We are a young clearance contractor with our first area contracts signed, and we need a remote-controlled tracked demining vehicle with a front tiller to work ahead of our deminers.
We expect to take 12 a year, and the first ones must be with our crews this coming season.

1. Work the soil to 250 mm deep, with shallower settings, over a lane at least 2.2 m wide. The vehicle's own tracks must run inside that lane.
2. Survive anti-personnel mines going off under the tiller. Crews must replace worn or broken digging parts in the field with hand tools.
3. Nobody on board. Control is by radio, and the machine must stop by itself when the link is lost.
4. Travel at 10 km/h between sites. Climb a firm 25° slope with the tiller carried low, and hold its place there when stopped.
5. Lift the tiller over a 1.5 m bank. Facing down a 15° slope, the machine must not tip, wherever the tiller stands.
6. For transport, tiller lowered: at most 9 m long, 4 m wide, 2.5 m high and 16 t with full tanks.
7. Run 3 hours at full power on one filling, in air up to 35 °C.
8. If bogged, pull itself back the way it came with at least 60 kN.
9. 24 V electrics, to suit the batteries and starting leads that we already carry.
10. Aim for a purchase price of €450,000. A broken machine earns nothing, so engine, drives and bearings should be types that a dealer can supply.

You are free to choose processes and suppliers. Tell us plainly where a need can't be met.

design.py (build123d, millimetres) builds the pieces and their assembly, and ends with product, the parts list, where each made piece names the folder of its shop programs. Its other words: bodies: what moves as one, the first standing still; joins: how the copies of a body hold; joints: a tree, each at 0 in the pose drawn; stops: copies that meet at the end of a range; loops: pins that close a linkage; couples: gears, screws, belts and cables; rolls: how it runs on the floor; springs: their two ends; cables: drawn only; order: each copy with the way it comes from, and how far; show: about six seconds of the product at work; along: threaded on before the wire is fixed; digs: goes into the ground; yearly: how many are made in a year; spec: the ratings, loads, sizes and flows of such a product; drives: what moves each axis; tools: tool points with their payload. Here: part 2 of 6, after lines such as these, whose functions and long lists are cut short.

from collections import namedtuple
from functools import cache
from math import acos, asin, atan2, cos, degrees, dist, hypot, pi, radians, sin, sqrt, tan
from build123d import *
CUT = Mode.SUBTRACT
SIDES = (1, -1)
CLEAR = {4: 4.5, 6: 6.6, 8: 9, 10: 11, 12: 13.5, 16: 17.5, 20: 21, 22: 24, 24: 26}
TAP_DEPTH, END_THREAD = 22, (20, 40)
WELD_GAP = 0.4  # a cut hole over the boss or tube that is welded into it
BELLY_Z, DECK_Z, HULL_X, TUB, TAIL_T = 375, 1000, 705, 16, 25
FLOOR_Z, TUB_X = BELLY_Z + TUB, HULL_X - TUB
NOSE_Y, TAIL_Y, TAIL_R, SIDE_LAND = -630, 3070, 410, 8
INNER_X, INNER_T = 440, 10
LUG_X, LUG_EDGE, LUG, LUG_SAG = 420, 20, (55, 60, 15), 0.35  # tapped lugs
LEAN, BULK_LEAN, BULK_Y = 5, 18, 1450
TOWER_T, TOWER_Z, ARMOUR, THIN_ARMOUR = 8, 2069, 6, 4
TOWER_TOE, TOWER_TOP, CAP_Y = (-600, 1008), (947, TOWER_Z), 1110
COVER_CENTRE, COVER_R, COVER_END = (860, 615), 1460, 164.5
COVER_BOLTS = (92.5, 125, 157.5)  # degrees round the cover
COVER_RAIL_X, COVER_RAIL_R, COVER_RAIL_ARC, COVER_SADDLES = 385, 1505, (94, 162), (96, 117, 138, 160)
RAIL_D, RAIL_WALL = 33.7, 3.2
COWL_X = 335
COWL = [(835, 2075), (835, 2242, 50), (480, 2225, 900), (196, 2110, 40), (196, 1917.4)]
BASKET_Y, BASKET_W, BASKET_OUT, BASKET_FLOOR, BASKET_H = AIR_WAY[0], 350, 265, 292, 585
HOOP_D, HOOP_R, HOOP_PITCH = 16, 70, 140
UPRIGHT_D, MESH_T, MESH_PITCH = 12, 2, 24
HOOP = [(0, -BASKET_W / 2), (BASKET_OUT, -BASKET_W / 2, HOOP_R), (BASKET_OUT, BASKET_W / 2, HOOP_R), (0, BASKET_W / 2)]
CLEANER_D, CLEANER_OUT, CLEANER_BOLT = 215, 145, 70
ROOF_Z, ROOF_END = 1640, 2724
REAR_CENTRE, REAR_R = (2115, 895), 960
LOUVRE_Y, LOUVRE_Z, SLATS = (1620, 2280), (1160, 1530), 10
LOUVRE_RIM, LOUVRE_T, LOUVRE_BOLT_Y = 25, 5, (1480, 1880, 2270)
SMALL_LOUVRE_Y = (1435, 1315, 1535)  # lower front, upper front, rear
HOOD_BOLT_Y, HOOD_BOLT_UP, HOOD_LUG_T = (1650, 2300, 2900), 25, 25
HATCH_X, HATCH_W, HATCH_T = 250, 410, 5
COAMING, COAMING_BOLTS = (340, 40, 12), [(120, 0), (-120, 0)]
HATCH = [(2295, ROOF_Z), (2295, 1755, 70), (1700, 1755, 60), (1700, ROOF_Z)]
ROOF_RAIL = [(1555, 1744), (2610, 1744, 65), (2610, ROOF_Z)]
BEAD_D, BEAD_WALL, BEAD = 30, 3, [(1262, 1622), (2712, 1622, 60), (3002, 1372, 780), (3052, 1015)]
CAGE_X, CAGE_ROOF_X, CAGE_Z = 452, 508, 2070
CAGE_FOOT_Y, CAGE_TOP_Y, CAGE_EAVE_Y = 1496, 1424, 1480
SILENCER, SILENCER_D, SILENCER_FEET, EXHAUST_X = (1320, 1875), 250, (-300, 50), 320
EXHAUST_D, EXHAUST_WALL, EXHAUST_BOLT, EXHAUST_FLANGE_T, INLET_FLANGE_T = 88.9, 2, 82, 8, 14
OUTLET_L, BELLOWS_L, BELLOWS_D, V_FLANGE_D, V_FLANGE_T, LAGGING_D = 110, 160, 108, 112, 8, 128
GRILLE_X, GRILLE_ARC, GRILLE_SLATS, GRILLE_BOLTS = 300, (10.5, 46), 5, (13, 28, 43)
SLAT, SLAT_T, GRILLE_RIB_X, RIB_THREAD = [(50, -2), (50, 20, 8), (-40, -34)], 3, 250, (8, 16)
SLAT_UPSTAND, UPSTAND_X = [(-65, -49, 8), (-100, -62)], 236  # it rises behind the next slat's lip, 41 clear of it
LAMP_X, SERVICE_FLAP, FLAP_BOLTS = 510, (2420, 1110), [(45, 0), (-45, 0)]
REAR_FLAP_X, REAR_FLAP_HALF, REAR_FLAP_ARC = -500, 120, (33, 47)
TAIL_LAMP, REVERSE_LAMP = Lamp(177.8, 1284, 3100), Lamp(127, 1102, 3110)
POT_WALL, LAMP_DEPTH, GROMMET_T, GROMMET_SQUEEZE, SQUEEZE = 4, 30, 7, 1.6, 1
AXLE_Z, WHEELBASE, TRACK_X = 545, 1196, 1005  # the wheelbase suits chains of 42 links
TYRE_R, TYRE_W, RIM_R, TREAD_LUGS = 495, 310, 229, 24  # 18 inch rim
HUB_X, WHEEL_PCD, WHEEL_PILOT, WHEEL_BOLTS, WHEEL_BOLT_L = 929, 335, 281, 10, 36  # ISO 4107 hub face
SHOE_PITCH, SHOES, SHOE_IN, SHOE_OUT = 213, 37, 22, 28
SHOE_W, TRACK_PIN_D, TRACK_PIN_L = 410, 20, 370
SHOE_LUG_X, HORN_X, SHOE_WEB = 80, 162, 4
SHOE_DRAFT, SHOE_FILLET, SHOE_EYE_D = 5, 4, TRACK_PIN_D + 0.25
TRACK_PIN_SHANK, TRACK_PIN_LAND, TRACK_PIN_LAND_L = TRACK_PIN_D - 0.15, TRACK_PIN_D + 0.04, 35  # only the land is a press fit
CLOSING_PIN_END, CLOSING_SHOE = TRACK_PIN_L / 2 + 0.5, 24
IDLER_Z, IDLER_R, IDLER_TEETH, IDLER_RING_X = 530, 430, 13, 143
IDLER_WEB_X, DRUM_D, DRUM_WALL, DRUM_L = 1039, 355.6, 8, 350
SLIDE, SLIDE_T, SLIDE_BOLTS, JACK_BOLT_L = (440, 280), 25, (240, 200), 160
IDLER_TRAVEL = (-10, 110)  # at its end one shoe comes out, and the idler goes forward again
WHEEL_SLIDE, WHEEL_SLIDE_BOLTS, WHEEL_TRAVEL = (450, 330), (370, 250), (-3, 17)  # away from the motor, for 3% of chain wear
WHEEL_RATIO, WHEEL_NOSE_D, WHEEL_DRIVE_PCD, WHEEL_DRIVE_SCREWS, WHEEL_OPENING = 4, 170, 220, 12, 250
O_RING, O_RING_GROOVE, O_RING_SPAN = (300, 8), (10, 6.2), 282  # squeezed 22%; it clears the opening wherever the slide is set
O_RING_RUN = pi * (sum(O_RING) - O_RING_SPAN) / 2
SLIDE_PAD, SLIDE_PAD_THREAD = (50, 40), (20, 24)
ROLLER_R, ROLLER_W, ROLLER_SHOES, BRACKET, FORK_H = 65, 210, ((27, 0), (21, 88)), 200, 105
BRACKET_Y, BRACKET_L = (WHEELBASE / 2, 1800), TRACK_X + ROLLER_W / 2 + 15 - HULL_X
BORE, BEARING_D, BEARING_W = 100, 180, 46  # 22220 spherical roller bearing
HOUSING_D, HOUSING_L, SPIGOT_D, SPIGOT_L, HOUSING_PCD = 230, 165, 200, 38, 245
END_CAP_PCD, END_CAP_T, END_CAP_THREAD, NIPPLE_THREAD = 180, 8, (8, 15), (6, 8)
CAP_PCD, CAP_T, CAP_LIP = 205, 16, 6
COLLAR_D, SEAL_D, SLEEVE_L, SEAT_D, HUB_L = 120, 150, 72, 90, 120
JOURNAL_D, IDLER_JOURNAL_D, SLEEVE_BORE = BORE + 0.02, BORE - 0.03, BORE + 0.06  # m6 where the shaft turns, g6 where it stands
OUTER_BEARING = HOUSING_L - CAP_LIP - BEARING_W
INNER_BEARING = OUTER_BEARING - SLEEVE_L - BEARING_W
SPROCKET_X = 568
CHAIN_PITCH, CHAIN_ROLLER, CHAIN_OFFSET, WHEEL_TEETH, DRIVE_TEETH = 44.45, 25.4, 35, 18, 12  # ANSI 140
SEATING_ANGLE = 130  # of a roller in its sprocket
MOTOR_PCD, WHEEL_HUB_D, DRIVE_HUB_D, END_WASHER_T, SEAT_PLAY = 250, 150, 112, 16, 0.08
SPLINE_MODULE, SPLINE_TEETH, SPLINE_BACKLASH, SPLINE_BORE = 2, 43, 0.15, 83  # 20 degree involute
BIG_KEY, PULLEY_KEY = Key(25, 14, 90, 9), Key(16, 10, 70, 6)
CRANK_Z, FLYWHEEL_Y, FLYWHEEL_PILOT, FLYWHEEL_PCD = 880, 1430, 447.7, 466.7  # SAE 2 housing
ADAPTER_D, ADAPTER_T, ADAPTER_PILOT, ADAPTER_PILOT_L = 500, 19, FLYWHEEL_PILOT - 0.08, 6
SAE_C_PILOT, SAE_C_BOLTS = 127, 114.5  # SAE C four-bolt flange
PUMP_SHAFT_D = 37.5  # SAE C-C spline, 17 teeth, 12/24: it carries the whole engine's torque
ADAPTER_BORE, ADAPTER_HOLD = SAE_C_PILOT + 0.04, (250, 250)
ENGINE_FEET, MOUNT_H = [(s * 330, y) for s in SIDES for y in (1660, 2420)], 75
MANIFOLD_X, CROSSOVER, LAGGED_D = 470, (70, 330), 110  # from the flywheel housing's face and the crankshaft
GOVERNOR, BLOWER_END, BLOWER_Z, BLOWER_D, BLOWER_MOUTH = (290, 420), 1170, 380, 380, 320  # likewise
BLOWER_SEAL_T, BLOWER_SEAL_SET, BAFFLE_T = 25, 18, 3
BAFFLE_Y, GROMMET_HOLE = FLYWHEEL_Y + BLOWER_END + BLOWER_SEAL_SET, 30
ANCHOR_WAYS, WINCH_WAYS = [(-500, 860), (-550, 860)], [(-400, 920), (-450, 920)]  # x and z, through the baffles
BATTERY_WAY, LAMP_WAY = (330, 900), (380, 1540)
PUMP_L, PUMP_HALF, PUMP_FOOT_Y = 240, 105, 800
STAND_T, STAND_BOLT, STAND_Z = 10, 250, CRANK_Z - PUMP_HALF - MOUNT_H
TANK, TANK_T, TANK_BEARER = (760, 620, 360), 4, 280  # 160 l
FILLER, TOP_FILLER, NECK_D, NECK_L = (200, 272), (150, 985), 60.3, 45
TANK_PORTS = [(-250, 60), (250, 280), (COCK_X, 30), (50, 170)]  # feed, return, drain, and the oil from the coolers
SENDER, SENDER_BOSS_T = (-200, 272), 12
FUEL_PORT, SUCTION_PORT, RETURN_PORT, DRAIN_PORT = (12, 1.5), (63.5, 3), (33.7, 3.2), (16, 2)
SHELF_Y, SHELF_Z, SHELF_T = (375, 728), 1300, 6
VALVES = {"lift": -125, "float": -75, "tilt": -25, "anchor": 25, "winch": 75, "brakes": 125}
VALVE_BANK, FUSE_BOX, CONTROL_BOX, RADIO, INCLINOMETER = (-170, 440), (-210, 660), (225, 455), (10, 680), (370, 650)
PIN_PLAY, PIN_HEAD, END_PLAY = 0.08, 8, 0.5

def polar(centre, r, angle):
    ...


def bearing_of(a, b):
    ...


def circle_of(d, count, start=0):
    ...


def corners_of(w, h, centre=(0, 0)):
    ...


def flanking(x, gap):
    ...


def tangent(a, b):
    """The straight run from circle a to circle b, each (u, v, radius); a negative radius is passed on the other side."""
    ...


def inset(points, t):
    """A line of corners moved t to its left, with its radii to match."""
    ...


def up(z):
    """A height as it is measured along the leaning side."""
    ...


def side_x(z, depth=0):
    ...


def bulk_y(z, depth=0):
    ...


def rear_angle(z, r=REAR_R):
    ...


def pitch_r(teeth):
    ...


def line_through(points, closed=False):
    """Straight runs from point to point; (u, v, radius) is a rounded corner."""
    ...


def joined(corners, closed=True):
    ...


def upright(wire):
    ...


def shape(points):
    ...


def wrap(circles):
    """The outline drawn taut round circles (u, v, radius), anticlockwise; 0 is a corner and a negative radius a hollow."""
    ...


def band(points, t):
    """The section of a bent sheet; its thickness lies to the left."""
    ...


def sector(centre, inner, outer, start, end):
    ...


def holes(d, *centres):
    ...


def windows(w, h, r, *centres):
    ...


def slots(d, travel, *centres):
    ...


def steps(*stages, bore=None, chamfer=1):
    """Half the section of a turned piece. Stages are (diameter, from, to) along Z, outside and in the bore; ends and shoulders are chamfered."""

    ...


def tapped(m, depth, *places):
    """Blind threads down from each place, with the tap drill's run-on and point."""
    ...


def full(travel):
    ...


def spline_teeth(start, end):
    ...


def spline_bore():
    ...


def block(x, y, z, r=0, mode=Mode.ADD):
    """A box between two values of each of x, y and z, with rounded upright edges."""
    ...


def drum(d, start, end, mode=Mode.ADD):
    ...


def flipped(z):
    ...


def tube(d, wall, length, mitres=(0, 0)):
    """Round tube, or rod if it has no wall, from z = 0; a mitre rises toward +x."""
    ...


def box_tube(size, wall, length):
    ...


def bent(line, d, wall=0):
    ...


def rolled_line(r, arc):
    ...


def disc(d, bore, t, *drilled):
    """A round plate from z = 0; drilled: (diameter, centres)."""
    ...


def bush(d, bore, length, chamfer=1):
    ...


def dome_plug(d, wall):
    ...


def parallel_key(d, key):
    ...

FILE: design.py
def make_basket_mesh():
    x, y, u, v = BASKET_OUT - HOOP_D / 2, (BASKET_W - HOOP_D) / 2, BASKET_OUT - HOOP_R, BASKET_W / 2 - HOOP_R
    line = [(0, -y), (u, -y, 5), (x, -v, 5), (x, v, 5), (u, y, 5), (0, y)]
    with BuildPart() as part:
        extrude(band(line, MESH_T), BASKET_H)
        for a, b in zip(line, line[1:]):
            with Locations(Pos((a[0] + b[0]) / 2, (a[1] + b[1]) / 2, BASKET_H / 2) * Rot(90, bearing_of(a, b), 0)):
                with GridLocations(MESH_PITCH, MESH_PITCH, int((dist(a[:2], b[:2]) - 10) / MESH_PITCH), int(BASKET_H / MESH_PITCH) - 1):
                    Box(MESH_PITCH - 5, MESH_PITCH - 5, 3 * MESH_T, mode=CUT)
    return part.part


def make_basket_hoop():
    return bent(line_through(HOOP), HOOP_D)


def make_basket_upright():
    return tube(UPRIGHT_D, 0, BASKET_H)


def make_air_cleaner():
    with BuildPart() as part:
        revolve(steps((CLEANER_D, 0, 500), chamfer=12), Axis.Z)
        add(Plane.YZ * bent(line_through([(0, 490), (0, 630, 50), (55, 660)]), 66, 3))
        tapped(10, 20, *[Pos(0, s * CLEANER_BOLT) * flipped(0) for s in SIDES])
    return part.part


# Front cover


def on_arc(centre, r, angle, x=0):
    """A place on a rolled plate, with Z pointing out of it."""
    return Pos(x, *polar(centre, r, angle)) * Rot(angle - 90, 0, 0)


def make_front_cover():
    with BuildPart() as part:
        extrude(Plane.YZ * sector(COVER_CENTRE, COVER_R - ARMOUR, COVER_R, 90, COVER_END), INNER_X + INNER_T, both=True)
        extrude(Plane.YZ * sector(COVER_CENTRE, COVER_R - 50, COVER_R + 50, 94, 113), 280, both=True, mode=CUT)  # air way under the cowl
        with Locations(*[on_arc(COVER_CENTRE, COVER_R, a, s * LUG_X) for s in SIDES for a in COVER_BOLTS]):
            Hole(CLEAR[12] / 2, 20)
    return part.part


def make_cowl():
    with BuildPart() as part:
        extrude(Plane.YZ * band(COWL, THIN_ARMOUR), COWL_X, both=True)
        for y, z, rows in ((COWL[0][0], 2138, 2), (COWL[-1][0], 2010, 3)):
            with BuildSketch(Plane.XZ.offset(-y)):
                with Locations((0, z)), GridLocations(198, 38, 3, rows):
                    Rectangle(190, 32)
            extrude(amount=10, both=True, mode=CUT)
    return part.part


def make_cowl_grille():
    with BuildSketch() as panes:
        add(shape(inset([(COWL[0][0], 1900), *COWL[1:-1], (COWL[-1][0], 1900)], 18)))
        holes(2 * (COVER_R + 14), COVER_CENTRE)
        windows(8, 600, 0, *[(y, 2100) for y in (360, 510, 660)])
        for r in (COVER_R + 58, COVER_R + 104):
            add(sector(COVER_CENTRE, r, r + 8, 85, 125), mode=CUT)
    with BuildPart() as part:
        with BuildSketch(Plane.YZ):
            add(shape(inset([(COWL[0][0], 1900), *COWL[1:-1], (COWL[-1][0], 1900)], THIN_ARMOUR)))
            holes(2 * COVER_R, COVER_CENTRE)
            add(panes.sketch, mode=CUT)
        extrude(amount=THIN_ARMOUR / 2, both=True)
    return part.part


def make_cover_rail():
    return bent(rolled_line(COVER_RAIL_R, COVER_RAIL_ARC), RAIL_D, RAIL_WALL)


def make_rail_plug():
    return dome_plug(RAIL_D, RAIL_WALL)


def saddle(height):
    with BuildPart() as part:
        with BuildSketch(Plane.XZ):
            Polygon((-25, 0), (25, 0), (15, height - 10), (-15, height - 10), align=None)
            holes(RAIL_D + 0.1, (0, height))
        extrude(amount=7.5, both=True)
    return part.part


def make_rail_saddle():
    return saddle(COVER_RAIL_R - COVER_R)


# Engine hood


def louvre_openings(margin=0):
    low, high = up(LOUVRE_Z[0]) - margin, up(LOUVRE_Z[1]) + margin
    large = [(LOUVRE_Y[0] - margin, low), (LOUVRE_Y[1] + margin, low), (LOUVRE_Y[1] + margin, high), (LOUVRE_Y[0] - margin, high)]
    small = [
        (SMALL_LOUVRE_Y[0] - margin, low), (SMALL_LOUVRE_Y[2] + margin, low), (SMALL_LOUVRE_Y[2] + margin, high), (SMALL_LOUVRE_Y[1] - margin, high),
    ]
    return shape(large), shape(small)


def slat_heights():
    return [up(LOUVRE_Z[0]) + (up(LOUVRE_Z[1]) - up(LOUVRE_Z[0])) * (k + 0.5) / SLATS for k in range(SLATS)]


def louvre_bolts():
    return [(y, up(z) + way * (LOUVRE_RIM / 2 + 1.5)) for z, way in zip(LOUVRE_Z, (-1, 1)) for y in LOUVRE_BOLT_Y]


def flap_bolts():
    return [(SERVICE_FLAP[0] + u, up(SERVICE_FLAP[1]) + v) for u, v in FLAP_BOLTS]


def make_hood_side():
    top, r = ROOF_Z - ARMOUR, REAR_R + 4
    rear = [(y, up(z)) for y, z in (polar(REAR_CENTRE, r, rear_angle(z, r)) for z in (DECK_Z + 0.6, 1350, top))]
    with BuildPart() as part:
        with BuildSketch(Plane.YZ):
            add(upright(joined([[(BULK_Y + 2, rear[0][1])], rear, [(bulk_y(top) + 2, up(top))]])))
            add(louvre_openings(2), mode=CUT)
            windows(62, 80, 10, (SERVICE_FLAP[0], up(SERVICE_FLAP[1])))
            holes(CLEAR[8], *louvre_bolts(), *flap_bolts())
            holes(CLEAR[12], *[(y, HOOD_BOLT_UP) for y in HOOD_BOLT_Y])
        extrude(amount=ARMOUR / 2, both=True)
    return part.part


def make_louvre_frame():
    """It unbolts with its slats, for the engine's filters and the exhaust clamp."""
    large, small = louvre_openings(LOUVRE_RIM)
    with BuildPart() as part:
        with BuildSketch(Plane.YZ):
            add([large, small])
            with Locations((1580, up(sum(LOUVRE_Z) / 2))):
                Rectangle(100, up(LOUVRE_Z[1]) - up(LOUVRE_Z[0]) + 2 * LOUVRE_RIM)
            add(louvre_openings()[0], mode=CUT)
            for v in slat_heights():
                add(louvre_openings()[1] & shape(corners_in_turn(2000, 22, (1500, v))), mode=CUT)
            holes(CLEAR[8], *louvre_bolts())
        extrude(amount=LOUVRE_T / 2, both=True)
    return part.part


def corners_in_turn(w, h, centre=(0, 0)):
    return [corners_of(w, h, centre)[k] for k in (0, 2, 3, 1)]


def make_louvre_slat():
    with BuildPart() as part:
        Box(6, LOUVRE_Y[1] - LOUVRE_Y[0], 20)
    return part.part


def make_service_flap():
    with BuildPart() as part:
        with BuildSketch(Plane.YZ):
            RectangleRounded(115, 105, 8)
            holes(CLEAR[8], *FLAP_BOLTS)
        extrude(amount=THIN_ARMOUR / 2, both=True)
    return part.part


def make_hood_roof():
    half, front = side_x(ROOF_Z - ARMOUR), bulk_y(ROOF_Z - ARMOUR) + 2
    with BuildPart() as part:
        with BuildSketch():
            add(shape([(-half, front), (half, front), (half, ROOF_END), (-half, ROOF_END)]))
            windows(COAMING[0], 480, 30, *[(s * HATCH_X, (HATCH[0][0] + HATCH[-1][0]) / 2) for s in SIDES])
            holes(96, (EXHAUST_X, SILENCER[0]))
            holes(CLEAR[12], *[(x, SILENCER[0]) for x in (*SILENCER_FEET, *flanking(EXHAUST_X, EXHAUST_BOLT))])
        extrude(amount=-ARMOUR)
    return part.part


def rear_skin(inner, outer, arc, half):
    extrude(Plane.YZ * sector(REAR_CENTRE, inner, outer, *arc), half, both=True)


def grille_window(margin):
    arc = (GRILLE_ARC[0] - margin / 10, GRILLE_ARC[1] + margin / 10)
    extrude(Plane.YZ * sector(REAR_CENTRE, REAR_R - 50, REAR_R + 50, *arc), GRILLE_X + margin, both=True, mode=CUT)


def grille_bolts(r):
    return [on_arc(REAR_CENTRE, r, a, s * (GRILLE_X + 25)) for s in SIDES for a in GRILLE_BOLTS]


def rear_flap_bolts(r, x=REAR_FLAP_X):
    return [on_arc(REAR_CENTRE, r, a, x + s * (REAR_FLAP_HALF - 16)) for s in SIDES for a in (REAR_FLAP_ARC[0] + 3, REAR_FLAP_ARC[1] - 3)]


def lead_holes(r):
    return [on_arc(REAR_CENTRE, r, rear_angle(lamp.z), s * LAMP_X) for s in SIDES for lamp in (TAIL_LAMP, REVERSE_LAMP)]


def make_lead_grommet():
    with BuildPart() as part:
        revolve(steps((38, -3, 0), (GROMMET_HOLE + SQUEEZE, 0, 6), bore=[(20, -3, 6)], chamfer=0), Axis.Z)
    return part.part


def make_hood_rear():
    with BuildPart() as part:
        rear_skin(REAR_R - THIN_ARMOUR, REAR_R, (rear_angle(DECK_Z + 1), rear_angle(ROOF_Z - ARMOUR)), HULL_X)
        taper = [(s * side_x(z, ARMOUR), z) for s, z in ((-1, DECK_Z), (1, DECK_Z), (1, ROOF_Z), (-1, ROOF_Z))]
        extrude(Plane.XZ * shape(taper), -TAIL_Y - 100, mode=Mode.INTERSECT)
        grille_window(3)
        opening = sector(REAR_CENTRE, REAR_R - 50, REAR_R + 50, REAR_FLAP_ARC[0] + 1.5, REAR_FLAP_ARC[1] - 1.5)
        extrude(Plane.YZ.offset(REAR_FLAP_X) * opening, REAR_FLAP_HALF - 32, both=True, mode=CUT)
        with Locations(*grille_bolts(REAR_R), *rear_flap_bolts(REAR_R)):
            Hole(CLEAR[8] / 2, 10)
        with Locations(*lead_holes(REAR_R)):
            Hole(GROMMET_HOLE / 2, 10)  # lamp leads
    return part.part


# Two baffles, one in the tub and one in the hood, part the tail from the engine. The blower draws from the tail, and so only through the rear
# grille; the hot air leaves by the side louvres and the roof hatches. Batteries and winch stand on the cold side
def tub_ways():
    return [*ANCHOR_WAYS, *WINCH_WAYS, *[(s * BATTERY_WAY[0], BATTERY_WAY[1]) for s in SIDES]]


def hood_ways():
    return [(s * LAMP_WAY[0], LAMP_WAY[1]) for s in SIDES]


def make_tub_baffle():
    """Its lower corners are cut off, so that the tail drains."""
    foot = BELLY_Z + TAIL_T
    half = [(TUB_X - 20, foot), (TUB_X, foot + 20), (TUB_X, DECK_Z - 1)]
    with BuildPart() as part:
        with BuildSketch(Plane.XZ):
            add(shape([*half, *[(-x, z) for x, z in half[::-1]]]))
            holes(GROMMET_HOLE, *tub_ways())
        extrude(amount=-BAFFLE_T)
    return part.part


def make_hood_baffle():
    half = [(side_x(z, ARMOUR), z) for z in (DECK_Z + 1, ROOF_Z - ARMOUR)]
    with BuildPart() as part:
        with BuildSketch(Plane.XZ):
            add(shape([*half, *[(-x, z) for x, z in half[::-1]]]))
            holes(BLOWER_MOUTH, (0, CRANK_Z + BLOWER_Z))
            holes(GROMMET_HOLE, *hood_ways())
        extrude(amount=-BAFFLE_T)
    return part.part


def make_blower_seal():
    """It bears on the blower's rim, and gives as the engine rocks on its mounts."""
    return disc(BLOWER_D, BLOWER_MOUTH, BLOWER_SEAL_T)

def make_grille_frame():
    with BuildPart() as part:
        rear_skin(REAR_R, REAR_R + THIN_ARMOUR, (GRILLE_ARC[0] - 3, GRILLE_ARC[1] + 3), GRILLE_X + 45)
        grille_window(0)
        with Locations(*grille_bolts(REAR_R + THIN_ARMOUR)):
            Hole(CLEAR[8] / 2, 10)
    return part.part


GRILLE_ANGLES = [GRILLE_ARC[0] + (GRILLE_ARC[1] - GRILLE_ARC[0]) * (k + 0.5) / GRILLE_SLATS for k in range(GRILLE_SLATS)]
SLAT_BOLT = Pos(0, *polar(SLAT[2], 62, bearing_of(SLAT[2], SLAT[1]))) * Rot(bearing_of(SLAT[2], SLAT[1]), 0, 0)


def slat_bolts(x):
    return [on_arc(REAR_CENTRE, REAR_R, a, x) * SLAT_BOLT for a in GRILLE_ANGLES[::2]]


def make_grille_slat():
    with BuildPart() as part:
        extrude(Plane.YZ * band(SLAT, SLAT_T), GRILLE_X, both=True)
        extrude(Plane.YZ * band([*SLAT[:2], *SLAT_UPSTAND], SLAT_T), UPSTAND_X, both=True)
    return part.part


def make_bolted_slat():
    with BuildPart() as part:
        add(make_grille_slat())
        with Locations(*[Pos(s * GRILLE_RIB_X) * SLAT_BOLT for s in SIDES]):
            Hole(CLEAR[8] / 2, 10)
    return part.part


def rib_seats():
    return [p * Pos(0, 0, -SLAT_T) for p in slat_bolts(0)]


def grille_rib_blank():
    with BuildPart() as part:
        extrude(Plane.YZ * sector(REAR_CENTRE, REAR_R - 66, REAR_R - 42, GRILLE_ANGLES[0] - 2, GRILLE_ANGLES[-1] + 2), 8, both=True)
        with Locations(*rib_seats()):
            Box(16, 30, 52, align=(Align.CENTER, Align.CENTER, Align.MAX))
    return part.part


def make_grille_rib():  # it ties the slats together from behind
    with BuildPart() as part:
        add(grille_rib_blank())
        tapped(*RIB_THREAD, *rib_seats())
    return part.part


def make_rear_flap():
    with BuildPart() as part:
        rear_skin(REAR_R, REAR_R + THIN_ARMOUR, REAR_FLAP_ARC, REAR_FLAP_HALF)
        with Locations(*rear_flap_bolts(REAR_R + THIN_ARMOUR, 0)):
            Hole(CLEAR[8] / 2, 10)
        with Locations(*[on_arc(REAR_CENTRE, REAR_R, sum(REAR_FLAP_ARC) / 2 + s * 2.5, 55) for s in SIDES]):
            Box(50, 10, 20, mode=CUT)
    return part.part


def coamings(x=0):
    """At the rear and the front wall of a hatch, with Z pointing out through it."""
    return [Pos(x, y - way * HATCH_T, ROOF_Z + COAMING[1] / 2) * Rot(-90 * way, 0, 0) for y, way in ((HATCH[0][0], 1), (HATCH[-1][0], -1))]


def make_roof_hatch():
    with BuildPart() as part:
        extrude(Plane.YZ * band(HATCH, HATCH_T), HATCH_W / 2, both=True)
        with Locations(*[wall * Pos(*p, HATCH_T) for wall in coamings() for p in COAMING_BOLTS]):
            Hole(CLEAR[8] / 2, 10)
    return part.part


def make_hatch_mesh():
    with BuildPart() as part:
        with BuildSketch(Plane.YZ):
            add(shape(inset([(HATCH[0][0], ROOF_Z + 1), *HATCH[1:-1], (HATCH[-1][0], ROOF_Z + 1)], HATCH_T)))
            with Locations(((HATCH[0][0] + HATCH[-1][0]) / 2, ROOF_Z + 54)):
                for columns, rows in ((10, 3), (9, 2)):
                    with GridLocations(52, 32, columns, rows):
                        Polygon((-21, 0), (0, -12), (21, 0), (0, 12), mode=CUT)
        extrude(amount=1.5, both=True)
    return part.part


def make_hatch_coaming():
    with BuildPart() as part:
        with BuildSketch():
            Rectangle(*COAMING[:2])
            holes(8, *COAMING_BOLTS)
        extrude(amount=-COAMING[2])
    return part.part


def make_roof_rail():
    return bent(line_through(ROOF_RAIL), RAIL_D, RAIL_WALL)


def make_rail_post():
    return saddle(ROOF_RAIL[0][1] - ROOF_Z)


BEAD_PATH = [(y, up(z), *r) for y, z, *r in BEAD]


def make_hood_bead():
    return bent(line_through(BEAD_PATH), BEAD_D, BEAD_WALL)


def make_bead_plug():
    return dome_plug(BEAD_D, BEAD_WALL)


def make_cage_side():
    lean = tan(radians(12))
    with BuildPart() as part:
        with BuildSketch(Plane.YZ):
            add(shape([(bulk_y(ROOF_Z) + 3, ROOF_Z), (CAGE_FOOT_Y, ROOF_Z), (CAGE_TOP_Y, CAGE_Z), (CAP_Y + 3, CAGE_Z)]))
            for y in (1280, 1345, 1410):
                add(shape([(y, 1680), (y + 40, 1680), (y + 40 - 350 * lean, 2030), (y - 350 * lean, 2030)]), mode=CUT)
        extrude(amount=2.5, both=True)
    return part.part


CAGE_SLOPE = [(CAGE_FOOT_Y, ROOF_Z), (CAGE_TOP_Y, CAGE_Z)]


def make_cage_mesh():
    with BuildPart() as part:
        with BuildSketch():
            Rectangle(2 * CAGE_X, dist(*CAGE_SLOPE) - 1.2)
            for columns, rows in ((16, 11), (15, 10)):
                with GridLocations(52, 35, columns, rows):
                    Polygon((-21, 0), (0, -14), (21, 0), (0, 14), mode=CUT)
        extrude(amount=3)
    return part.part


def make_cage_roof():
    with BuildPart() as part:
        block((-CAGE_ROOF_X, CAGE_ROOF_X), (CAP_Y + 3, CAGE_EAVE_Y), (0, 5))
    return part.part


def oval_flange(t, bore, hole):
    with BuildPart() as part:
        with BuildSketch():
            add([wrap([(0, 0, 62), (s * EXHAUST_BOLT, 0, 20)]) for s in SIDES])
            holes(bore, (0, 0))
            holes(hole, *[(s * EXHAUST_BOLT, 0) for s in SIDES])
        extrude(amount=t)
    return part.part


def make_silencer():
    rise = SILENCER[1] - ROOF_Z
    with BuildPart() as part:
        add(Pos(0, 0, rise) * Rot(0, 90, 0) * Solid.revolve(steps((SILENCER_D, -380, 140), chamfer=15), 360, Axis.Z))
        add(Plane.XZ * bent(line_through([(130, rise), (EXHAUST_X, rise, 110), (EXHAUST_X, 0)]), 102, 3))
        add(Pos(EXHAUST_X) * oval_flange(INLET_FLANGE_T, 98, 12))
        drum(90, (-370, 0, rise), (-430, 0, rise))
        for x in SILENCER_FEET:
            block((x - 20, x + 20), (-55, 55), (0, rise))
        tapped(12, 20, *[Pos(x, 0) * flipped(0) for x in SILENCER_FEET])
    return part.part


# The riser runs straight from the left end of the engine's crossover to the roof under the silencer. Its Z points up the pipe, and X to its low side
RISER_FOOT = Vector(MANIFOLD_X, FLYWHEEL_Y + CROSSOVER[0], CRANK_Z + CROSSOVER[1])
RISER_HEAD = Vector(EXHAUST_X, SILENCER[0], ROOF_Z - ARMOUR - EXHAUST_FLANGE_T)
RISER_RUN = RISER_HEAD - RISER_FOOT
RISER = Location(Plane(RISER_FOOT, RISER_RUN.cross(Vector(0, 0, 1)).cross(-RISER_RUN), RISER_RUN))
RISER_LEAN, RISER_L = RISER_RUN.get_angle(Vector(0, 0, 1)), RISER_RUN.length - OUTLET_L - BELLOWS_L


def make_exhaust_flange():
    return oval_flange(EXHAUST_FLANGE_T, EXHAUST_D - 2 * EXHAUST_WALL, CLEAR[12])


def make_exhaust_pipe():
    return tube(EXHAUST_D, EXHAUST_WALL, RISER_L, (0, RISER_LEAN))


def make_exhaust_bellows():
    folds = [(EXHAUST_D + 4 if k % 2 else BELLOWS_D, 30 + 10 * k, 40 + 10 * k) for k in range(11)]
    outside = [(V_FLANGE_D, 0, V_FLANGE_T), (EXHAUST_D, V_FLANGE_T, folds[0][1]), *folds, (EXHAUST_D, folds[-1][2], BELLOWS_L)]
    with BuildPart() as part:
        revolve(steps(*outside, bore=[(EXHAUST_D - 2 * EXHAUST_WALL, 0, BELLOWS_L)], chamfer=0), Axis.Z)
    return part.part


def make_exhaust_clamp():
    lip = V_FLANGE_T + 2
    inside = [(V_FLANGE_D - 12, -lip, -V_FLANGE_T), (V_FLANGE_D, -V_FLANGE_T, V_FLANGE_T), (V_FLANGE_D - 12, V_FLANGE_T, lip)]
    with BuildPart() as part:
        revolve(steps((V_FLANGE_D + 4, -lip, lip), bore=inside, chamfer=0), Axis.Z)
    return part.part


def make_exhaust_lagging():
    """It is pushed on over the V-flange, grips the bellows' folds, and leaves an air gap round the pipe."""
    start, end = 2 * V_FLANGE_T, BELLOWS_L + RISER_L - 55
    with BuildPart() as part:
        revolve(steps((LAGGING_D, start, end), bore=[(BELLOWS_D - 2, start, end)], chamfer=0), Axis.Z)
    return part.part


def lamp_pot(lamp):
    angle = rear_angle(lamp.z)
    return tube(lamp.d, POT_WALL, lamp.face - polar(REAR_CENTRE, REAR_R, angle)[0], (-angle, 0))


def lamp_lens(lamp):
    with BuildPart() as part:
        r = lamp.d / 2 - POT_WALL - GROMMET_T
        revolve(Plane.XZ * shape([(0, -LAMP_DEPTH), (r, -LAMP_DEPTH), (r, 0), (r - 6, 14, 12), (0, 18)]), Axis.Z)
    return part.part


def lamp_grommet(lamp):
    bore = lamp.d - 2 * POT_WALL
    return bush(bore + 2 * GROMMET_SQUEEZE, bore - 2 * GROMMET_T, LAMP_DEPTH, chamfer=1.5)


def lamp_guard(lamp):
    with BuildPart() as part:
        revolve(steps((lamp.d, 0, 26), bore=[(lamp.d - 2 * (POT_WALL + GROMMET_T), 0, 26)], chamfer=2), Axis.Z)
        with BuildSketch(Plane.XY.offset(20)):
            for w, h, nx, ny in ((6, lamp.d, 2, 1), (lamp.d, 6, 1, 2)):
                with GridLocations(0.32 * lamp.d, 0.32 * lamp.d, nx, ny):
                    Rectangle(w, h)
            Circle(lamp.d / 2 - 4, mode=Mode.INTERSECT)
        extrude(amount=6)
    return part.part


def make_tail_lamp_pot():
    return lamp_pot(TAIL_LAMP)


def make_tail_lamp():
    return lamp_lens(TAIL_LAMP)


def make_tail_lamp_grommet():
    return lamp_grommet(TAIL_LAMP)


def make_tail_lamp_guard():
    return lamp_guard(TAIL_LAMP)


def make_reverse_lamp_pot():
    return lamp_pot(REVERSE_LAMP)


def make_reverse_lamp():
    return lamp_lens(REVERSE_LAMP)


def make_reverse_lamp_grommet():
    return lamp_grommet(REVERSE_LAMP)


def make_reverse_lamp_guard():
    return lamp_guard(REVERSE_LAMP)


# Bearings: one cap, seal, sleeve and bearing serve idlers and rotor. The seals' lips face outward, so that fresh grease drives the dirt out.


def make_bearing_housing():
    """It turns with the idler, so the outer rings are tight in it (N7)."""
    with BuildPart() as part:
        outside = [(SPIGOT_D, -SPIGOT_L, 0), (280, 0, 35), (HOUSING_D, 35, HOUSING_L)]
        revolve(steps(*outside, bore=[(SEAL_D + 10, -SPIGOT_L, INNER_BEARING), (BEARING_D - 0.04, INNER_BEARING, HOUSING_L)]), Axis.Z)
        with Locations(*circle_of(HOUSING_PCD, 6)):
            tapped(16, TAP_DEPTH, flipped(0))
        with Locations(*circle_of(END_CAP_PCD, 4, 45)):
            tapped(*END_CAP_THREAD, flipped(-SPIGOT_L))
        tapped(10, TAP_DEPTH, *[(*p, HOUSING_L) for p in circle_of(CAP_PCD, 4, 45)])
    return part.part


def make_bearing_outer_ring():
    with BuildPart() as part:
        revolve(steps((BEARING_D, 0, BEARING_W), bore=[(140, 0, 3), (158.1, 3, BEARING_W - 3), (140, BEARING_W - 3, BEARING_W)], chamfer=1.4), Axis.Z)
    return part.part


def make_bearing_inner_ring():
    with BuildPart() as part:
        rollers = [(124, 0, 3.1), (158, 3.1, 21), (124, 21, 25), (158, 25, BEARING_W - 3.1), (124, BEARING_W - 3.1, BEARING_W)]
        revolve(steps(*rollers, bore=[(BORE, 0, BEARING_W)], chamfer=1.4), Axis.Z)
    return part.part


def make_bearing_cap():
    with BuildPart() as part:
        inside = [(SEAL_D + 12, -CAP_LIP, 0), (COLLAR_D + 6, 0, 4), (SEAL_D, 4, CAP_T)]
        revolve(steps((BEARING_D - 0.1, -CAP_LIP, 0), (HOUSING_D, 0, CAP_T), bore=inside), Axis.Z)
        with Locations(*circle_of(CAP_PCD, 4, 45)):
            Hole(CLEAR[10] / 2)
    return part.part


def make_shaft_seal():
    with BuildPart() as part:
        revolve(steps((SEAL_D, 0, 12), bore=[(COLLAR_D + 16, 0, 8), (COLLAR_D, 8, 12)], chamfer=0.8), Axis.Z)
    return part.part


def make_spacer_sleeve():
    """Hardened and ground, for it is also a seal's track."""
    return bush(COLLAR_D, SLEEVE_BORE, SLEEVE_L)


def make_end_washer():
    return disc(COLLAR_D, CLEAR[20], END_WASHER_T)


def make_end_cap():
    return disc(SPIGOT_D, 6, END_CAP_T, (CLEAR[8], circle_of(END_CAP_PCD, 4, 45)))


def make_grease_nipple():
    with BuildPart() as part:
        revolve(steps((6, -5.5, 0), (8, 0, 3), (4.5, 3, 6), (6.5, 6, 10), chamfer=0), Axis.Z)
    return part.part


# Travel drive but for the hubs' faces. The chains run at four times the wheels' speed, and so pull 36 kN at most. Z runs outward
# from the hull's side, where a slide carries each wheel's gearbox

INPUT_SEAT, HUB_FACE = SPROCKET_X + HUB_L / 2 - HULL_X, HUB_X - HULL_X
INPUT_END, HUB_FLANGE_T = INPUT_SEAT - HUB_L + 2, 25


def make_wheel_drive():
    inside = [(110.1, INPUT_SEAT + 2, 0), (140, 0, 20), (110.1, 20, 100), (200, 100, 130), (170.1, 130, 160)]
    with BuildPart() as part:
        revolve(steps((WHEEL_NOSE_D, INPUT_SEAT + 2, SLIDE_T), (260, SLIDE_T, 65), (250, 65, 160), bore=inside, chamfer=0), Axis.Z)
        with Locations(*circle_of(WHEEL_DRIVE_PCD, WHEEL_DRIVE_SCREWS)):
            tapped(16, 24, flipped(SLIDE_T))
    return part.part


def make_wheel_drive_shaft():
    with BuildPart() as part:
        revolve(steps((SEAT_D, INPUT_END, INPUT_SEAT), (110, INPUT_SEAT, 0.1), (139, 0.1, 19.9), (110, 19.9, 99.5), chamfer=0), Axis.Z)
        spline_teeth(INPUT_END, INPUT_SEAT)
        tapped(*END_THREAD, flipped(INPUT_END))
    return part.part


def make_wheel_hub():
    flange, cover = HUB_FACE - HUB_FLANGE_T, HUB_FACE + 25
    outside = [(199.8, 100.1, 129.9), (170, 129.9, 161), (270, 161, flange), (390, flange, HUB_FACE), (WHEEL_PILOT - 0.4, HUB_FACE, HUB_FACE + 15)]
    with BuildPart() as part:
        revolve(steps(*outside, (230, HUB_FACE + 15, cover), (110, cover, cover + 12), chamfer=0), Axis.Z)
        with Locations(*circle_of(WHEEL_PCD, WHEEL_BOLTS)):
            Hole(22 / 2)
        with BuildSketch(Plane.XY.offset(cover)), Locations(*circle_of(180, 8)):  # the bolts of its end cover
            RegularPolygon(9, 6, major_radius=False)
        extrude(amount=8)
    return part.part


def o_ring_line():
    return wrap([(s * O_RING_RUN / 2, 0, O_RING_SPAN / 2) for s in SIDES]).outer_wire()


def wheel_slide_blank():
    with BuildPart() as part:
        with BuildSketch():
            RectangleRounded(*WHEEL_SLIDE, 15)
            slots(CLEAR[20], full(WHEEL_TRAVEL), *corners_of(*WHEEL_SLIDE_BOLTS))
            holes(WHEEL_NOSE_D + 0.3, (0, 0))
            holes(CLEAR[16], *circle_of(WHEEL_DRIVE_PCD, WHEEL_DRIVE_SCREWS))
        extrude(amount=SLIDE_T)
    return part.part


def make_wheel_slide():
    """Its O-ring slides on the tub's side, which is left bare, dressed smooth and greased there."""
    width, depth = O_RING_GROOVE
    with BuildPart() as part:
        add(wheel_slide_blank())
        with BuildSketch():
            SlotCenterToCenter(O_RING_RUN, O_RING_SPAN + width)
            slots(O_RING_SPAN - width, O_RING_RUN, (0, 0))
        extrude(amount=depth, mode=CUT)
    return part.part


def make_slide_seal():
    return bent(o_ring_line(), O_RING[1])


def slide_pad_holes():
    return [Pos(0, SLIDE_PAD[1] / 2, s * WHEEL_SLIDE_BOLTS[1] / 2) * Rot(-90, 0, 0) for s in SIDES]


def make_slide_pad():
    """It is welded all round and its threads are blind, so that no oil passes a slackened bolt."""
    with BuildPart() as part:
        Box(*SLIDE_PAD, WHEEL_SLIDE_BOLTS[1] + SLIDE_PAD[0])
        tapped(*SLIDE_PAD_THREAD, *slide_pad_holes())
    return part.part


def hub_blank(d):
    with BuildPart() as part:
        revolve(steps((d, -HUB_L / 2, HUB_L / 2), bore=[(SPLINE_BORE, -HUB_L / 2, HUB_L / 2)]), Axis.Z)
    return part.part


def splined_hub(d):
    with BuildPart() as part:
        add(hub_blank(d))
        extrude(spline_bore(), HUB_L, both=True, mode=CUT)
    return part.part


def sprocket(teeth, bore):
    """ISO 606 tooth gaps: a seat for the roller, and flanks that curve away from the next one as it swings in."""
    r, seat, flank = pitch_r(teeth), CHAIN_ROLLER / 2 + 0.2, 0.12 * CHAIN_ROLLER * (teeth + 2)
    edge = 180 - SEATING_ANGLE / 2
    side = [polar(polar((0, 0), seat + flank, edge), flank, edge + 180 + a) for a in (0, 15, 30)]
    gap = upright(joined([side[::-1], [polar((0, 0), seat, a) for a in (edge, 180, -edge)], [(x, -y) for x, y in side]]))
    with BuildPart() as part:
        with BuildSketch():
            Circle(round(CHAIN_PITCH * (0.6 + 1 / tan(pi / teeth)) / 2))
            with PolarLocations(r, teeth):
                add(gap, mode=CUT)
            holes(bore + WELD_GAP, (0, 0))
        extrude(amount=10, both=True)
    return part.part


def make_wheel_sprocket_hub():
    return splined_hub(WHEEL_HUB_D)


def make_wheel_sprocket():
    return sprocket(WHEEL_TEETH, WHEEL_HUB_D)


def make_drive_sprocket_hub():
    return splined_hub(DRIVE_HUB_D)


def make_drive_sprocket():
    return sprocket(DRIVE_TEETH, DRIVE_HUB_D)


def make_drive_chain():
    """From the drive sprocket at the origin to the wheel sprocket on +X."""
    small, large = (0, 0, pitch_r(DRIVE_TEETH)), (WHEELBASE / 2, 0, pitch_r(WHEEL_TEETH))
    seated = [(x, y) for x, y in circle_of(2 * small[2], DRIVE_TEETH) if x < 20]
    seated += [(large[0] + x, y) for x, y in circle_of(2 * large[2], WHEEL_TEETH) if x > -30]
    start, end = tangent(small, large)
    free = [polar(start, dist(start, end) * k / 13, bearing_of(start, end)) for k in range(2, 12)]
    with BuildPart() as part:
        with BuildSketch(Plane.XY.offset(13), Plane.XY.offset(-24)):
            add(wrap([(u, v, r + 19) for u, v, r in (small, large)]))
            add(wrap([(u, v, r - 19) for u, v, r in (small, large)]), mode=CUT)
        extrude(amount=11)
        with Locations(*seated, *free, *[(x, -y) for x, y in free]):
            Cylinder(CHAIN_ROLLER / 2, 30)
    return part.part


def make_shaft_key():
    return parallel_key(SEAT_D, BIG_KEY)


def make_travel_motor():
    """Z runs outward from the inner wall's inner face."""
    with BuildPart() as part:
        outside = [(150, -320, -230), (190, -230, -160), (205, -160, -20), (290, -20, 0), (SPIGOT_D, 0, 50)]
        revolve(steps(*outside, chamfer=2), Axis.Z)
        block((60, 110), (-60, 60), (-315, -240))
        block((-110, -60), (-60, 60), (-315, -240))
        drum(110.1, (0, 0, -60), (0, 0, 50), mode=CUT)
        drum(140, (0, 0, -80), (0, 0, -59.9), mode=CUT)
        with Locations(*circle_of(MOTOR_PCD, 6)):
            Hole(CLEAR[16] / 2, 25)
    return part.part


DRIVE_SEAT = SPROCKET_X - HUB_L / 2 - INNER_X


def make_travel_motor_shaft():
    end = DRIVE_SEAT + HUB_L - 2
    with BuildPart() as part:
        revolve(steps((139, -79.8, -60.1), (110, -60.1, DRIVE_SEAT), (SEAT_D, DRIVE_SEAT, end), chamfer=0), Axis.Z)
        spline_teeth(DRIVE_SEAT, end)
        tapped(*END_THREAD, (0, 0, end))
    return part.part


# Wheels, idlers and tracks


def make_tyre():
    w = TYRE_W / 2
    wall = [
        (RIM_R, w - 42), (RIM_R + 22, w - 42), (RIM_R + 22, w - 24), (330, w + 2, 150), (400, w - 3), (405, w), (415, w), (420, w - 4),
        (TYRE_R, w - 10, 35),
    ]
    with BuildPart() as part:
        revolve(Plane.XZ * shape([*wall, *[(r, -z, *rest) for r, z, *rest in wall[::-1]]]), Axis.Z)
        for s in SIDES:
            with PolarLocations(TYRE_R, TREAD_LUGS, 90 * (1 + s) / TREAD_LUGS), Locations(Pos(0, 0, s * 95) * Rot(s * 20, 0, 0)):
                Box(56, 48, 170, mode=CUT)
    return part.part


def make_wheel_rim():
    w, face = TYRE_W / 2 - 42, HUB_X - TRACK_X
    with BuildPart() as part:
        section = [
            (RIM_R + 21, -w - 10), (RIM_R + 21, -w), (RIM_R, -w), (RIM_R, w), (RIM_R + 21, w), (RIM_R + 21, w + 16, 5), (RIM_R - 8, w + 16, 16),
        ]
        section += [(RIM_R - 14, face + 12, 15), (WHEEL_PILOT / 2, face + 12), (WHEEL_PILOT / 2, face), (RIM_R - 9, face), (RIM_R - 9, -w - 10)]
        revolve(Plane.XZ * shape(section), Axis.Z)
        with Locations(*circle_of(WHEEL_PCD, WHEEL_BOLTS)):
            Hole(CLEAR[22] / 2)
    return part.part


def make_idler_backing():
    with BuildPart() as part:
        with BuildSketch():
            RectangleRounded(SLIDE_BOLTS[0] + 70, SLIDE_BOLTS[1] + 60, 10)
            holes(20, *corners_of(*SLIDE_BOLTS))
        extrude(amount=20)
    return part.part


def make_idler_slide():
    with BuildPart() as part:
        with BuildSketch():
            RectangleRounded(*SLIDE, 15)
            slots(CLEAR[20], full(IDLER_TRAVEL), *corners_of(*SLIDE_BOLTS))
            holes(BORE + WELD_GAP, (0, 0))
        extrude(amount=SLIDE_T)
    return part.part


def make_tension_block():
    with BuildPart() as part:
        block((-17, 28), (-35, 35), (-25, 0))
        Hole(16 / 2)
    return part.part


IDLER_SHOULDER, IDLER_END = IDLER_WEB_X - HULL_X - OUTER_BEARING - BEARING_W - SLEEVE_L, IDLER_WEB_X - HULL_X - INNER_BEARING


def make_idler_axle():
    with BuildPart() as part:
        revolve(steps((BORE, 8, SLIDE_T), (COLLAR_D, SLIDE_T, IDLER_SHOULDER), (IDLER_JOURNAL_D, IDLER_SHOULDER, IDLER_END - 2)), Axis.Z)
        tapped(*END_THREAD, (0, 0, IDLER_END - 2))
    return part.part


def make_idler_drum():
    return tube(DRUM_D, DRUM_WALL, DRUM_L)


def make_idler_web():
    return disc(DRUM_D - 2 * DRUM_WALL - WELD_GAP, SPIGOT_D + 0.5, TUB, (CLEAR[16], circle_of(HOUSING_PCD, 6)))


def make_idler_ring():
    with BuildPart() as part:
        with BuildSketch():
            Circle(IDLER_R)
            with PolarLocations(IDLER_R, IDLER_TEETH):
                add(shape([(10, -70), (10, 70), (-50, 35, 25), (-50, -35, 25)]), mode=CUT)
            with PolarLocations(300, 8):
                SlotOverall(150, 70, rotation=90, mode=CUT)
            holes(DRUM_D + WELD_GAP, (0, 0))
        extrude(amount=10, both=True)
    return part.part


def make_roller_bracket():
    return box_tube(BRACKET, 8, BRACKET_L)


def make_bracket_cap():
    with BuildPart() as part:
        with BuildSketch():
            RectangleRounded(BRACKET - 8, BRACKET - 8, 12)
            holes(8, (0, 0))
        extrude(amount=5)
    return part.part


def make_roller_fork():
    x = ROLLER_W / 2 + 10
    with BuildPart() as part:
        extrude(Plane.XZ * band([(-x, 35), (-x, -FORK_H, 28), (x, -FORK_H, 28), (x, 35)], 10), 45, both=True)
        drum(CLEAR[16], (-x, 0, 0), (x, 0, 0), mode=CUT)
    return part.part


def make_carrier_roller():
    w = ROLLER_W / 2 - 8
    with BuildPart() as part:
        revolve(steps((2 * ROLLER_R, -w, w), bore=[(45.1, -w, -30.1), (62, -30.1, 30.1), (45.1, 30.1, w)], chamfer=3), Axis.Z)
    return part.part


def make_roller_shaft():
    w = ROLLER_W / 2
    with BuildPart() as part:
        revolve(steps((45, -w, -30), (60, -30, 30), (45, 30, w)), Axis.Z)
        tapped(16, 26, (0, 0, w), flipped(-w))
    return part.part


def shoe_rib(profile, x, half):
    """A side profile drawn out across the shoe, with draft at its ends from the parting at z = 0."""
    lean = 150 * tan(radians(SHOE_DRAFT))
    ends = [(x + half - lean, -150), (x + half, 0), (x + half - lean, 150), (x - half + lean, 150), (x - half, 0), (x - half + lean, -150)]
    with BuildPart() as rib:
        extrude(Plane.YZ.offset(x) * profile, half, both=True)
        extrude(Plane.XZ * shape(ends), 2 * SHOE_PITCH, both=True, mode=Mode.INTERSECT)
    return rib.part


def shoe_bar(front, rear, depth):
    lean = SHOE_IN * tan(radians(SHOE_DRAFT))
    return [(front + lean, SHOE_IN), (front, 0), (front + depth / 5, -depth, 4), (rear - depth / 5, -depth, 4), (rear, 0), (rear - lean, SHOE_IN)]


def shoe_lug(x, root):
    """The eye for the next shoe's pin; its sides run into the bar behind it in fillets."""
    draft = tan(radians(SHOE_DRAFT))

    def plan(z):
        w, y = 18 - abs(z) * draft, root - abs(z) * (draft if z > 0 else 1 / 5)
        half = [(w + SHOE_FILLET, 150), (w + SHOE_FILLET, y), (w, y, SHOE_FILLET), (w, SHOE_PITCH + 30)]
        return Pos(x, 0, z) * shape([*half, *[(-u, *rest) for u, *rest in half[::-1]]])

    with BuildPart() as lug:
        loft([plan(z) for z in (-SHOE_IN, 0, SHOE_IN)], ruled=True)
        extrude(Plane.YZ.offset(x) * wrap([(150, -12, 0), (SHOE_PITCH, 0, 20), (150, 20, 0)]), 30, both=True, mode=Mode.INTERSECT)
    return lug.part


def shoe_window(x, y, w, h):
    flare = 60 * tan(radians(SHOE_DRAFT + 2))
    for way in SIDES:
        loft(
            [Pos(x, y, 30 * way * k) * shape([(*p, 6 + k * flare / 2) for p in corners_in_turn(w + k * flare, h + k * flare)]) for k in (0, 1)],
            mode=CUT,
        )


def shoe_forging():
    """Y runs from its own pin to the next shoe's, and Z toward the wheels."""
    grouser, bar = shoe_bar(52, 96, SHOE_OUT), shoe_bar(130, 168, 18)
    root = lambda y, way: (y + way * SHOE_WEB / 5, -SHOE_WEB, 4)
    web = [(0, SHOE_IN), (0, -15), (15, -15), (21, -SHOE_WEB, 4), root(52, 1), *grouser[2:4], root(96, -1), root(130, 1), *bar[2:]]
    with BuildPart() as part:
        add(shoe_rib(shape(web), 0, 150))
        add(shoe_rib(Face(Wire.make_circle(SHOE_IN)), 0, TRACK_PIN_L / 2))
        add(shoe_rib(shape(bar), 0, TRACK_PIN_L / 2))
        add(shoe_rib(shape(grouser), 0, SHOE_W / 2))
        for s in SIDES:
            add(shoe_lug(s * SHOE_LUG_X, bar[4][0]))
            add(shoe_rib(wrap([(54, SHOE_IN - 2, 0), (94, SHOE_IN - 2, 0), (74, 100, 12)]), s * (HORN_X + 15), 17))  # guide horn
            shoe_window(s * SHOE_LUG_X, 0, 42, 90)
            shoe_window(s * SHOE_LUG_X, 113, 62, 24)
        horn_roots = [
            e
            for e in part.edges() if abs(e.center().Z - SHOE_IN) < 0.1 and HORN_X - 5 < abs(e.center().X) < HORN_X + 35 and abs(e.center().Y - 74) < 1
        ]
        fillet(horn_roots, SHOE_FILLET)
        fillet(  # where the bars leave the web
            [e for e in part.edges() if abs(e.center().Z - SHOE_IN / 2) < 0.2 and 148 < abs(e.center().X) < 150 and e.length < SHOE_IN + 2],
            SHOE_FILLET,
        )
    return part.part


def make_track_shoe():
    with BuildPart() as part:
        add(shoe_forging())
        drum(TRACK_PIN_D, (-SHOE_W, 0, 0), (SHOE_W, 0, 0), mode=CUT)
        drum(SHOE_EYE_D, (-SHOE_W, SHOE_PITCH, 0), (SHOE_W, SHOE_PITCH, 0), mode=CUT)
    return part.part


def make_track_pin():
    """It slides in from outside up to its land, which a hand press drives home with under 40 kN."""
    end = TRACK_PIN_L / 2
    with BuildPart() as part:
        revolve(steps((TRACK_PIN_SHANK, -end, end - TRACK_PIN_LAND_L), (TRACK_PIN_LAND, end - TRACK_PIN_LAND_L, end)), Axis.Z)
    return part.part


def make_closing_pin():
    """A sliding fit, held by a washer at each end, so that the crew can open the track."""
    with BuildPart() as part:
        revolve(steps((TRACK_PIN_D - PIN_PLAY, -CLOSING_PIN_END, CLOSING_PIN_END)), Axis.Z)
        tapped(10, 20, (0, 0, CLOSING_PIN_END), flipped(-CLOSING_PIN_END))
    return part.part

# Power unit, tanks and controls


def make_engine():
    """The origin is the middle of the flywheel housing's face; Y runs back along the crankshaft."""
    foot = FLOOR_Z + MOUNT_H - CRANK_Z
    with BuildPart() as part:
        extrude(Plane.XZ.offset(-130) * shape([(-150, -400), (150, -400), (230, -150), (230, 120), (0, 330), (-230, 120), (-230, -150)]), -930)
        drum(500, (0, 0, 0), (0, 135, 0))
        drum(FLYWHEEL_PILOT, (0, 0, 0), (0, 25, 0), mode=CUT)
        drum(PUMP_SHAFT_D + 0.8, (0, 0, 0), (0, 75, 0), mode=CUT)  # coupling for the pump shaft
        for s in SIDES:
            with Locations(*[Pos(0, 290 + 200 * k + s * 15, 0) * Rot(0, s * 45, 0) for k in range(4)]):
                add(Solid.revolve(steps(*[(180 if k % 2 else 140, 200 + 30 * k, 230 + 30 * k) for k in range(9)], chamfer=0), 360, Axis.Z))
                with Locations((0, 0, 530)):
                    Box(200, 185, 130)
            drum(LAGGED_D - 10, (s * MANIFOLD_X, 150, 300), (s * MANIFOLD_X, 980, 300))  # lagged exhaust manifold
            drum(LAGGED_D - 20, (s * MANIFOLD_X, 200, 300), (s * MANIFOLD_X, *CROSSOVER))
            drum(100, (s * 285, 150, 470), (s * 285, 980, 470))  # inlet manifold
        drum(LAGGED_D, (-MANIFOLD_X - LAGGED_D / 2, *CROSSOVER), (MANIFOLD_X + LAGGED_D / 2, *CROSSOVER))  # lagged crossover
        outlet = [(EXHAUST_D, 0, OUTLET_L - V_FLANGE_T), (V_FLANGE_D, OUTLET_L - V_FLANGE_T, OUTLET_L)]
        outlet = steps(*outlet, bore=[(EXHAUST_D - 2 * EXHAUST_WALL, 0, OUTLET_L)], chamfer=0)
        add(Pos(0, -FLYWHEEL_Y, -CRANK_Z) * RISER * Solid.revolve(outlet, 360, Axis.Z))
        drum(BLOWER_D, (0, 1000, BLOWER_Z), (0, BLOWER_END, BLOWER_Z))  # cooling blower
        drum(BLOWER_MOUTH, (0, BLOWER_END - 60, BLOWER_Z), (0, BLOWER_END, BLOWER_Z), mode=CUT)
        drum(170, (-290, 820, -20), (-290, 1050, -20))  # alternator
        drum(130, (280, 130, -100), (280, 470, -100))  # starter
        block((-50, 50), flanking(GOVERNOR[0], 60), (280, GOVERNOR[1]), 10)  # governor actuator
        for x, y in ENGINE_FEET:
            block(sorted((x * 0.4, x * 1.18)), (y - FLYWHEEL_Y - 55, y - FLYWHEEL_Y + 55), (foot, foot + 130))
        tapped(20, 30, *[Pos(x, y - FLYWHEEL_Y) * flipped(foot) for x, y in ENGINE_FEET])
        tapped(10, 24, *[Pos(x, 0, z) * Rot(90, 0, 0) for x, z in circle_of(FLYWHEEL_PCD, 12, 15)])
    return part.part


def make_engine_mount():
    with BuildPart() as part:
        revolve(steps((130, 0, 8), (110, 8, MOUNT_H - 8), (110.5, MOUNT_H - 8, MOUNT_H), (20, MOUNT_H, MOUNT_H + 25), chamfer=0), Axis.Z)
        tapped(20, 30, flipped(0))
    return part.part


def adapter_blank(bore):
    with BuildPart() as part:
        with BuildSketch(Plane.XY.offset(ADAPTER_T)):
            Circle(ADAPTER_D / 2)
            holes(bore, (0, 0))
            holes(CLEAR[12], *corners_of(SAE_C_BOLTS, SAE_C_BOLTS))
            holes(CLEAR[10], *circle_of(FLYWHEEL_PCD, 12, 15))
            holes(CLEAR[6], *corners_of(*ADAPTER_HOLD))  # they hold it on the table and vent the housing
        extrude(amount=-ADAPTER_T - ADAPTER_PILOT_L)
    return part.part


def make_pump_adapter():
    """Z runs forward from the flywheel housing's face. The engine's register and the pump's are cut in one set-up."""
    with BuildPart() as part:
        add(adapter_blank(ADAPTER_BORE))
        with BuildSketch():
            Circle(ADAPTER_D / 2)
            holes(ADAPTER_PILOT, (0, 0))
        extrude(amount=-ADAPTER_PILOT_L, mode=CUT)
    return part.part


def make_pump_stand():
    """It carries the tail of the pump stack on a rubber mount."""
    top, foot = STAND_Z - FLOOR_Z - STAND_T, STAND_BOLT + 25
    with BuildPart() as part:
        hat = [(-foot, 0), (-205, 0, 30), (-65, top, 20), (65, top, 20), (205, 0, 30), (foot, 0)]
        extrude(Plane.YZ * band(hat, STAND_T), 55, both=True)
        Hole(CLEAR[20] / 2, 2 * top)
        with Locations((0, STAND_BOLT, STAND_T), (0, -STAND_BOLT, STAND_T)):
            Hole(12 / 2, STAND_T)
    return part.part


PUMP_FOOT = FLYWHEEL_Y - ADAPTER_T - PUMP_FOOT_Y


def make_pump_stack():
    """The rotor's pump, two travel pumps and the implement pump on one shaft."""
    with BuildPart() as part:
        for z in (0, PUMP_L, 2 * PUMP_L):
            block((-78, 78), (-78, 78), (z, z + 30), 15)
            block((-110, 110), (-PUMP_HALF, PUMP_HALF), (z + 30, z + PUMP_L), 40)
            block((-70, 70), (100, 150), (z + 70, z + 190))  # swash plate control
            drum(45, (-120, 128, z + 130), (120, 128, z + 130))  # its two solenoids
        drum(101.6, (0, 0, 3 * PUMP_L), (0, 0, 3 * PUMP_L + 15))  # SAE B
        block((-65, 65), (-75, 75), (3 * PUMP_L + 15, 3 * PUMP_L + 130), 45)
        drum(SAE_C_PILOT, (0, 0, 0), (0, 0, -12))
        drum(PUMP_SHAFT_D, (0, 0, 0), (0, 0, -85))
        with Locations(*corners_of(SAE_C_BOLTS, SAE_C_BOLTS)):
            tapped(12, TAP_DEPTH + 2, flipped(0))
        tapped(20, 30, Pos(0, -PUMP_HALF, PUMP_FOOT) * Rot(90, 0, 0))
    return part.part


def tank_tray(*ports):
    w, length, h = TANK[0] / 2 - TANK_T, TANK[1] / 2, TANK[2] - TANK_T
    with BuildPart() as part:
        extrude(Plane.YZ * band([(-length, h), (-length, 0, 10), (length, 0, 10), (length, h)], TANK_T), w, both=True)
        extrude(Plane.XZ * shape([(-w, -1), (w, -1), (w, h, 6), (-w, h, 6)]), length, both=True, mode=Mode.INTERSECT)
        for (x, z), (d, _) in zip(TANK_PORTS, ports):
            drum(d + WELD_GAP, (x, 0, z), (x, length, z), mode=CUT)
    return part.part


def make_fuel_tray():
    return tank_tray(FUEL_PORT, FUEL_PORT, DRAIN_PORT)


def make_oil_tray():
    return tank_tray(SUCTION_PORT, RETURN_PORT, DRAIN_PORT, RETURN_PORT)


def make_tank_lid():
    w = TANK[0] / 2
    with BuildPart() as part:
        extrude(Plane.XZ * band([(w, 0), (w, TANK[2], 10), (-w, TANK[2], 10), (-w, 0)], TANK_T), TANK[1] / 2, both=True)
        with Locations((*FILLER, TANK[2])):
            Hole((NECK_D + WELD_GAP) / 2, TANK_T)
        with Locations((*SENDER, TANK[2])):
            Hole(CLEAR[24] / 2, TANK_T)
    return part.part


def make_tank_baffle():
    with BuildPart() as part:
        with BuildSketch(Plane.YZ):
            add(shape([(-260, 0), (260, 0), (306, 46), (306, 280), (-306, 280), (-306, 46)]))
            holes(80, (-150, 140), (150, 140))
        extrude(amount=TANK_T / 2, both=True)
    return part.part


def make_tank_bearer():
    with BuildPart() as part:
        with BuildSketch():
            Rectangle(2 * LUG_X + 32, 50)
            holes(CLEAR[12], (LUG_X, 0), (-LUG_X, 0))
        extrude(amount=-10)
    return part.part


def make_filler_neck():
    return tube(NECK_D, 4, NECK_L)


def make_filler_cap():
    with BuildPart() as part:
        revolve(steps((NECK_D - 8 + SQUEEZE, -20, 0), (72, 0, 14)), Axis.Z)
    return part.part


def make_fuel_port():
    return tube(*FUEL_PORT, NECK_L)


def make_suction_port():
    return tube(*SUCTION_PORT, NECK_L)


def make_return_port():
    return tube(*RETURN_PORT, NECK_L)


def make_drain_port():
    return tube(*DRAIN_PORT, NECK_L)


def make_sender_boss():
    return disc(60, 22, SENDER_BOSS_T)


def make_level_sender():
    with BuildPart() as part:
        revolve(steps((14, 20 - TANK[2], -SENDER_BOSS_T), (22, -SENDER_BOSS_T, 0), (36, 0, 22), (16, 22, 35), chamfer=0), Axis.Z)
    return part.part


def unit_bolts(centre, span):
    return [(centre[0] + s * span / 2, centre[1]) for s in SIDES]


SHELF_UNITS = [(VALVE_BANK, 300), (FUSE_BOX, 160), (CONTROL_BOX, 264), (RADIO, 140), (INCLINOMETER, 46)]


def make_shelf():
    with BuildPart() as part:
        with BuildSketch():
            with Locations((0, sum(SHELF_Y) / 2)):
                RectangleRounded(2 * LUG_X + 32, SHELF_Y[1] - SHELF_Y[0] + 70, 10)
            holes(CLEAR[12], *[(s * LUG_X, y) for s in SIDES for y in SHELF_Y])
            holes(CLEAR[8], *[p for unit in SHELF_UNITS for p in unit_bolts(*unit)])
        extrude(amount=SHELF_T)
    return part.part


def unit_threads(span):
    tapped(8, 12, *[Pos(*p) * flipped(0) for p in unit_bolts((0, 0), span)])


def make_valve_bank():
    with BuildPart() as part:
        block((-170, 170), (-55, 55), (0, 100))
        for x in VALVES.values():
            drum(40, (x, -95, 50), (x, 95, 50))
            block((x - 20, x + 20), (-45, 45), (100, 120))
        unit_threads(SHELF_UNITS[0][1])
    return part.part


def make_fuse_box():
    with BuildPart() as part:
        block((-110, 110), (-60, 60), (0, 60), 10)
        block((-104, 104), (-54, 54), (60, 85), 8)
        unit_threads(SHELF_UNITS[1][1])
    return part.part


def make_radio_receiver():
    with BuildPart() as part:
        block((-100, 100), (-55, 55), (0, 65), 10)
        drum(16, (0, 0, 65), (0, 0, 85))  # socket for the aerial's lead
        unit_threads(SHELF_UNITS[3][1])
    return part.part
